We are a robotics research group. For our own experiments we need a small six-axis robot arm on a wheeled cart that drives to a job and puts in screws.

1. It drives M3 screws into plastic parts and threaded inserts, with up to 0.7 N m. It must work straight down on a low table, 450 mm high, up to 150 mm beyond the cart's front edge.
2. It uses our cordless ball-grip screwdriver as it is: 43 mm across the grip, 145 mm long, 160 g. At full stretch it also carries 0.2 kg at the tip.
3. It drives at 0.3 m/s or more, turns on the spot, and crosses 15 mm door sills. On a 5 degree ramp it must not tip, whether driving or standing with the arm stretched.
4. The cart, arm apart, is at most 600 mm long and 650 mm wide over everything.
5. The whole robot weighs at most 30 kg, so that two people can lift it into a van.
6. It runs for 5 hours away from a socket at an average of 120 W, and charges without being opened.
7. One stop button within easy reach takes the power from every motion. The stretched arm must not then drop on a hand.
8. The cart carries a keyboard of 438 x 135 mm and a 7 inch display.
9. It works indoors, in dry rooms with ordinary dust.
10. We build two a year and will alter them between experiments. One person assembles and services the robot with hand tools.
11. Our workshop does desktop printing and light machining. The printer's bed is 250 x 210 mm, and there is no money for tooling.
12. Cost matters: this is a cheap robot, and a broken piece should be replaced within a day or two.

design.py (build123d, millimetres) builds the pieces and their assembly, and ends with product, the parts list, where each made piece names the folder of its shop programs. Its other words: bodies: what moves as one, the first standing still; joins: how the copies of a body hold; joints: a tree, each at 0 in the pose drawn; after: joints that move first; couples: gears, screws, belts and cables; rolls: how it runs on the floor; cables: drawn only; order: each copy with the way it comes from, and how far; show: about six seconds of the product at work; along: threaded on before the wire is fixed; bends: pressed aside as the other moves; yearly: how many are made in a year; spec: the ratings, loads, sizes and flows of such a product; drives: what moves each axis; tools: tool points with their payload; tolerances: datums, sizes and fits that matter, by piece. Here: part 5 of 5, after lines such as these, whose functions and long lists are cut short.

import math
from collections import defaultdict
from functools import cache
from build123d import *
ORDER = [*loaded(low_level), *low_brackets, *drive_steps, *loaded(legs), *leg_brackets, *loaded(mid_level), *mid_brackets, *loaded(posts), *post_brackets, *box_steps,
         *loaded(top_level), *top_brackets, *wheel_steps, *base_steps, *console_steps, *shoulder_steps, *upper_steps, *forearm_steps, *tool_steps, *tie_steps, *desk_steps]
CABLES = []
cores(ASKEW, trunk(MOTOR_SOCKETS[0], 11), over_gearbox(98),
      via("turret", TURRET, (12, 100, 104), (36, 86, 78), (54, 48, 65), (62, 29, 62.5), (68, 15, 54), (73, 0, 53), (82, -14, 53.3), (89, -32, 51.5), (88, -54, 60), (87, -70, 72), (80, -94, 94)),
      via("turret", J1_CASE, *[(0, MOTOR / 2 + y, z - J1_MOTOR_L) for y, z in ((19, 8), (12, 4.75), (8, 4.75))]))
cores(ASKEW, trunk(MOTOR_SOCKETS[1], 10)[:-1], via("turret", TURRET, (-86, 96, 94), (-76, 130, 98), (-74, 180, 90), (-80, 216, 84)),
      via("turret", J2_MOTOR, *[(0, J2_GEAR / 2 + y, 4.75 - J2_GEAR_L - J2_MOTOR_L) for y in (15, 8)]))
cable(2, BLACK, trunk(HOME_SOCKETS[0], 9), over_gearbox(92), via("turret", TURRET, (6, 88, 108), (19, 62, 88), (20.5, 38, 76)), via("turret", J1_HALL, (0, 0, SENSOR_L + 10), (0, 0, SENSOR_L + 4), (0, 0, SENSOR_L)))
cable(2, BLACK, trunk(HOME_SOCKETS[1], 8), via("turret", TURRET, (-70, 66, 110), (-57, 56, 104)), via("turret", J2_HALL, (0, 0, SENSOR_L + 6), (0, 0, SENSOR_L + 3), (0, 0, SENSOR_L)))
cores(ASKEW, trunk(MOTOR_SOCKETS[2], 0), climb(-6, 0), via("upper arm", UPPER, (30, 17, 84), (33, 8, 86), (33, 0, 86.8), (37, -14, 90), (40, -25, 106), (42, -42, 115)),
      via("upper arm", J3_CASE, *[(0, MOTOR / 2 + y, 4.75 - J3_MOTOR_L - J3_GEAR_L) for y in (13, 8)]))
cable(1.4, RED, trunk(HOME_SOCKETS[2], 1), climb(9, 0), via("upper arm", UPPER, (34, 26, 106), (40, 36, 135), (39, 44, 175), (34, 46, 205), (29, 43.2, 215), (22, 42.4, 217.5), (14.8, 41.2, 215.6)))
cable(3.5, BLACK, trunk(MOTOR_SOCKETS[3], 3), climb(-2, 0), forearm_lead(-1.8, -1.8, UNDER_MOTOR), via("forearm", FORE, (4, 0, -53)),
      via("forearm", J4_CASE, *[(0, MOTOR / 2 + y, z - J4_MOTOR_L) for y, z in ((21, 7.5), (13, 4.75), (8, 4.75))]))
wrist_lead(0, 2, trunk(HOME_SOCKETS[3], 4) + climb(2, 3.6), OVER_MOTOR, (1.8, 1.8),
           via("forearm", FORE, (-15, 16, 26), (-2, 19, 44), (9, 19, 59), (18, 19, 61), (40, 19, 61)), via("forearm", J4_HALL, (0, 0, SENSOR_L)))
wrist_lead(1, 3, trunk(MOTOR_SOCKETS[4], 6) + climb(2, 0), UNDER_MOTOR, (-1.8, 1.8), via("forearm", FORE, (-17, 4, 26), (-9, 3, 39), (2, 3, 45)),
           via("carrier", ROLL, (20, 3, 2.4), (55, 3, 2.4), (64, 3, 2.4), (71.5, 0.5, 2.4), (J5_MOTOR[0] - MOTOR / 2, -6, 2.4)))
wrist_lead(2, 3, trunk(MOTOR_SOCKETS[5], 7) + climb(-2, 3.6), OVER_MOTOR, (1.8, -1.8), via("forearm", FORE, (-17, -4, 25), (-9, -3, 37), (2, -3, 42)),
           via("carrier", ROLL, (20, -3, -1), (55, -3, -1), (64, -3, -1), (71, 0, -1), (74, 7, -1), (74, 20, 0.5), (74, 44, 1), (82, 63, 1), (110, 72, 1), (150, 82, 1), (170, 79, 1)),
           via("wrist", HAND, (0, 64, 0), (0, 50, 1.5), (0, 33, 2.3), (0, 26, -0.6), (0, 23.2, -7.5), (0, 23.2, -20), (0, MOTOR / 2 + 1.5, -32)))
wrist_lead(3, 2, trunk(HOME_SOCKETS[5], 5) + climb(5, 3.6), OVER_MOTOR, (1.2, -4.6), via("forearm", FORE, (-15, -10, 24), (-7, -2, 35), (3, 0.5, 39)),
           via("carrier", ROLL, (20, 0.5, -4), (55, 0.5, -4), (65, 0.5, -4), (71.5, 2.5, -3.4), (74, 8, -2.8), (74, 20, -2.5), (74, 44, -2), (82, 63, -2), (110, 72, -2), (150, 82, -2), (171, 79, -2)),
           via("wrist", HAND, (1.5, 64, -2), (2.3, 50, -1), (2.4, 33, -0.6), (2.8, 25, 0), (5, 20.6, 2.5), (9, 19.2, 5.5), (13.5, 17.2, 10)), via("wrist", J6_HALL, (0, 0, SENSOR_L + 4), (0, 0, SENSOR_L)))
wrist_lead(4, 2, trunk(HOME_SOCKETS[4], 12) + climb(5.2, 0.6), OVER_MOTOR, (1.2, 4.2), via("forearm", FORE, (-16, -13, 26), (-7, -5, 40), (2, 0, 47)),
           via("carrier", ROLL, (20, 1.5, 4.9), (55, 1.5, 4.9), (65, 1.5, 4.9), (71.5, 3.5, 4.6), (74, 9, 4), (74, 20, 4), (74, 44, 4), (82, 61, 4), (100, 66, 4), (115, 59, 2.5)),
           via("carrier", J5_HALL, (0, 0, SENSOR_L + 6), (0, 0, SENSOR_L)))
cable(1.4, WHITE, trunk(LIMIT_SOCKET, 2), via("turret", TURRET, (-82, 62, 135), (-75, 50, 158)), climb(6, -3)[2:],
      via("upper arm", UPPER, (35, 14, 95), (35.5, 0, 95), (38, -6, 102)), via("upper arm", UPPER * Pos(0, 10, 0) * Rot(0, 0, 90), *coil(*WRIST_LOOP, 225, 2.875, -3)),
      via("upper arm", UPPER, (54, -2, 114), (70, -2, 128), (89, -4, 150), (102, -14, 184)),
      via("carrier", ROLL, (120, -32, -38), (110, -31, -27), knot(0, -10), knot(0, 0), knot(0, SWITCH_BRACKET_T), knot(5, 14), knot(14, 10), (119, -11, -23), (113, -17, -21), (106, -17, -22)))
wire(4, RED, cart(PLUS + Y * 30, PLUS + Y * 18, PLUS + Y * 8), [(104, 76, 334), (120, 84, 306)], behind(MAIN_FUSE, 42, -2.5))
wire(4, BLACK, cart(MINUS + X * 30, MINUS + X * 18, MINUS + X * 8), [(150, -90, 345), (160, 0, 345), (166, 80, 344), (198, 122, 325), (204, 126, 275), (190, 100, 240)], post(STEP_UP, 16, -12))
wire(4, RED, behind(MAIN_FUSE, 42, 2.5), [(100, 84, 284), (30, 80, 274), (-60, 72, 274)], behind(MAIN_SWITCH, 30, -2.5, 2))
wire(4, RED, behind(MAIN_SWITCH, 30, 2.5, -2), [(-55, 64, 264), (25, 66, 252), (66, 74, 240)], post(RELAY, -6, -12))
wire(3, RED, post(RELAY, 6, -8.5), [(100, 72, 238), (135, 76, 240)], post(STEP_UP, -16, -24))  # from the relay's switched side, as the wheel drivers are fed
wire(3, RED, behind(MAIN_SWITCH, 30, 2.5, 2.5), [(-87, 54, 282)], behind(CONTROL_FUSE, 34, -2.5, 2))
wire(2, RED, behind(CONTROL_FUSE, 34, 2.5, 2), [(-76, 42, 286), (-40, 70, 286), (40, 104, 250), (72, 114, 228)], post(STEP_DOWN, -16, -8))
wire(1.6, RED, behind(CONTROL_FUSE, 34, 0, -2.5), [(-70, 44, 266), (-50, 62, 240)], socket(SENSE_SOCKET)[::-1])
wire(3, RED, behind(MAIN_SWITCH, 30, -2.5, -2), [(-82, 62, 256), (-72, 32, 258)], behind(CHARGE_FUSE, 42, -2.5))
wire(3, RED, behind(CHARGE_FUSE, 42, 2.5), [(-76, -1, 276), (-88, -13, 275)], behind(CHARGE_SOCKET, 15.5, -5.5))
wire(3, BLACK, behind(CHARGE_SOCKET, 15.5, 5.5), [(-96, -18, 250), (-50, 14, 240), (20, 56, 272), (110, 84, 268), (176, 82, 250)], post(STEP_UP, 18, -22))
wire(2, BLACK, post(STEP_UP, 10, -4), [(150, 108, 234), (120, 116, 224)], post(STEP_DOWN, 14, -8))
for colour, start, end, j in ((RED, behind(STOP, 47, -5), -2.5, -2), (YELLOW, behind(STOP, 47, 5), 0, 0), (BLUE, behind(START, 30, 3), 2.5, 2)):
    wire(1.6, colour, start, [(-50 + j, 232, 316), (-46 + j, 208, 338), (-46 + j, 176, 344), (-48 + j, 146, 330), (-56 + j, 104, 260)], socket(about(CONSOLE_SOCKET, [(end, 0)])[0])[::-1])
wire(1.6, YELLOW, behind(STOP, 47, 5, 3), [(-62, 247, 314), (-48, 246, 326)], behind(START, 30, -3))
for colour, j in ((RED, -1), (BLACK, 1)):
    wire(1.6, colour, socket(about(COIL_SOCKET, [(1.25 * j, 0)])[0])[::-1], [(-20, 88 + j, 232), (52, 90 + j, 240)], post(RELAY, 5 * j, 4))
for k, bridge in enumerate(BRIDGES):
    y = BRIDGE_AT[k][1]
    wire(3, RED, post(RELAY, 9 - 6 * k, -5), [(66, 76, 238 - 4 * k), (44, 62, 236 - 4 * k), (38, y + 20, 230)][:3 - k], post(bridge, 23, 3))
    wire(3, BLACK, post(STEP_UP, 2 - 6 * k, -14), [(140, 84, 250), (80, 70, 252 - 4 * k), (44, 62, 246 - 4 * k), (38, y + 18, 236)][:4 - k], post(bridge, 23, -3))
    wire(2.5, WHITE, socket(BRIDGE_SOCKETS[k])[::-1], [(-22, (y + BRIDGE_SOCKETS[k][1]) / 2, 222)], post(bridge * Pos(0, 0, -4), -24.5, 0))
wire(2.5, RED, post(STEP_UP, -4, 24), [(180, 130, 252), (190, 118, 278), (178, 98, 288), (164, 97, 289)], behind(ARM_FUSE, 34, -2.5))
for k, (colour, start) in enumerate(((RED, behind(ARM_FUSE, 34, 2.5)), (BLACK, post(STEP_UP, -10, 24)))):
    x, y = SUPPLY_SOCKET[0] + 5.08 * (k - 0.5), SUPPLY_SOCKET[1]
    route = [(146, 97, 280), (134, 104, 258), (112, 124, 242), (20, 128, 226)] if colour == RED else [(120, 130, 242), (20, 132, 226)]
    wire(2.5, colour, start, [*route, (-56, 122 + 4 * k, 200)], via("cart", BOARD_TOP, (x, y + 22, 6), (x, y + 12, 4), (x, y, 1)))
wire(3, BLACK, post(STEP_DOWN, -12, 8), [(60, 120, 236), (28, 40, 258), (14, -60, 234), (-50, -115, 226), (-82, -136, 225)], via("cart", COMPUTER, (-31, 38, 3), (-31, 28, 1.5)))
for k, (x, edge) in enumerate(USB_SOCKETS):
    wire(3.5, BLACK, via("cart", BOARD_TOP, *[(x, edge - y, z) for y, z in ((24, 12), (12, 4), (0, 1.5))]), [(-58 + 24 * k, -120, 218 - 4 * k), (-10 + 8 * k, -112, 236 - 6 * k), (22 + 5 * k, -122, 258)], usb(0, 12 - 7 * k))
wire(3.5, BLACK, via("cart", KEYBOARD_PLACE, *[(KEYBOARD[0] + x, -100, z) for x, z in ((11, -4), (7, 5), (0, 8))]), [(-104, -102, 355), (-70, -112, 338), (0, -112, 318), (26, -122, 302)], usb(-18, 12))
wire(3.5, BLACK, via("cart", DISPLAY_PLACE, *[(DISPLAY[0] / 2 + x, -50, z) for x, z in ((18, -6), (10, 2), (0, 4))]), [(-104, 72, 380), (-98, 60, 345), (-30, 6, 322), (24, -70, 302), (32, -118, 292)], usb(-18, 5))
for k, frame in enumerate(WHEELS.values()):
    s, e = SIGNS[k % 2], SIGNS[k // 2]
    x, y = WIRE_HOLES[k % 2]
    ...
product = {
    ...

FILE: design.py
    # Rails; all four fuses have their caps outside the box, and are changed with nothing taken off
    #   12.8 V, 30 A   battery (own protection board) - 30 A main fuse (Fuse holder) - main switch - drive relay, on 4 mm2 wire
    #   charging       14.6 V, 10 A, with the battery in place: socket with sunk sleeves (20 A) - 15 A charge fuse - battery side of the main switch, on 2.5 mm2 wire
    #   12.8 V, 5 A    control fuse behind the main switch: step-down converter, and socket J21
    #   12.8 V, 0.5 A  from J21, fused on the board (F1): battery reading, and stop button - start button, bridged by the latch relay K5 - coils of K5 and the drive relay
    #   5 V, 5 A       step-down converter: computer, and by its USB ports keyboard, display and both controllers
    #   12.8 V drives  behind the drive relay, 40 A: both wheel drivers and the step-up converter
    #   24 V, 5 A      step-up converter (10 A) - 5 A arm fuse - control board, which draws 4 A at most on tracks for 6.5 A, and clamps the rail at 27 to 29 V
    #   24 V, 0.5 A    fused on the board (F2): coils of K1 to K4 and K6, and the board's own 5 V and 3.3 V
    # Plugs (JST), one kind for each pin-out: steppers XH 4, switches XH 3, drive relay XH 2, encoders PH 4, wheel drivers PH 3, console XA 3, battery VH 2
    # Plugs under the cowl (1.25 mm pitch): wrist motors 4 ways, Hall switches 3 ways
    # Drivers and inputs
    #   J1 to J6       TMC2209 modules with heat sinks, A1 to A6 (2 A rms); sockets J1 to J6 (3 A), four-core leads; open loop
    #                  The controller sets their currents and reads their temperature flags over two serial lines. The peak torques take 1.4, 1.4, 1.2, 1.4, 1.05
    #                  and 0.28 A rms, for some seconds. J1 to J3 and J6 take 71 % of that in moves and 60 % at standstill; J4 keeps 1 A and J5 0.85 A in both.
    #                  With 0.2 kg on a level tool, J5 holds 0.42 x 0.85 / 1.5 x 5.625 = 1.34 N m against 0.64, and J4 0.55 x 1 / 2 x 4.25 = 1.17 against 0.65.
    #                  While a screw is driven both get their peak current: J4 then holds 1.6 N m against J6's 0.85.
    #                  The roll motor loses 2.8 W under the cowl and the pitch motor 3.3 W in the open, and both reach 60 C; the others stay cooler.
    #   home switches  Hall switches at J1 (+150), J2 (-60), J4 (+150), J5 (tool in line with the forearm) and J6, a microswitch at J3 (folded end);
    #                  sockets J7 to J11 and J22, pulled up to 3.3 V. J5 goes first: its switch tells on which side the tool stands, so it turns toward the straight
    #                  and away from the arm, whatever J6's angle. J6, J2, J4, J3 and J1 follow, each one way only; a joint that lies on its stop finds its switch on.
    #   limit switch   the microswitch under the pitch motor, socket J23, is met by the tool clamp at J5's folded end; beyond 235 the controller keeps J6 as drawn
    #   wheel motors   one dual bridge a side, 10 A a motor, yellow and blue 1 mm2 wires; PWM and direction from sockets J16 and J17
    #   wheel encoders channels A and B, sockets J12 to J15, four-core leads, read by the wheels' own controller A8
    #   stop button    socket J19. It drops the drive relay (socket J20), which cuts the supply of the wheels and the 24 V of all six arm drives.
    #                  It also drops K5, whose contact, through gates and whatever the program does, takes ENABLE and the steps from the drivers and lets K1 to K4 and K6 fall.
    #                  Both controllers run on from USB, read K5 and drop their moves. Only the start button pulls K5 in again; the arm is then homed anew.
    #   brakes         none. On a stop, or if the 24 V fail, K1 to K4 short the coils of J2 to J5, and K6 those of J1: stretched out, shoulder and elbow then sink at 2 to 3 degrees
    #                  a second and give way to a hand, the wrist swings down damped, and the energy stays in the windings. On a low battery the controller folds the arm.
    "cables": CABLES,
    "order": ORDER,
    "show": [
        {"move": {"roll": 400, "base": -25, "pitch": 80}, "seconds": 1.4},
        {"move": {"base": -52, "shoulder": 35, "elbow": -25, "forearm roll": 60, "pitch": 150, "tool": -90}, "seconds": 1.3},
        {"move": {"shoulder": 54, "elbow": -44, "forearm roll": 0, "pitch": 160, "tool": 30}, "seconds": 1},
        {"move": {"tool": 270}, "seconds": 2, "steady": True},  # J6 drives the screw through the tool's locked spindle, with up to 0.85 N m: M3 in plastics and inserts
        {"move": {"base": -15, "shoulder": 22, "elbow": -10, "pitch": 110}, "seconds": 1.1}],
    "spec": {"grams": 25000, "volts": 12.8, "watts": 120, "run_hours": 5,
             "loads": [{"joint": joint, "newton_metres": torque} for joint, torque in (("shoulder", 20), ("elbow", 5.8), ("pitch", 1.18))]},
}
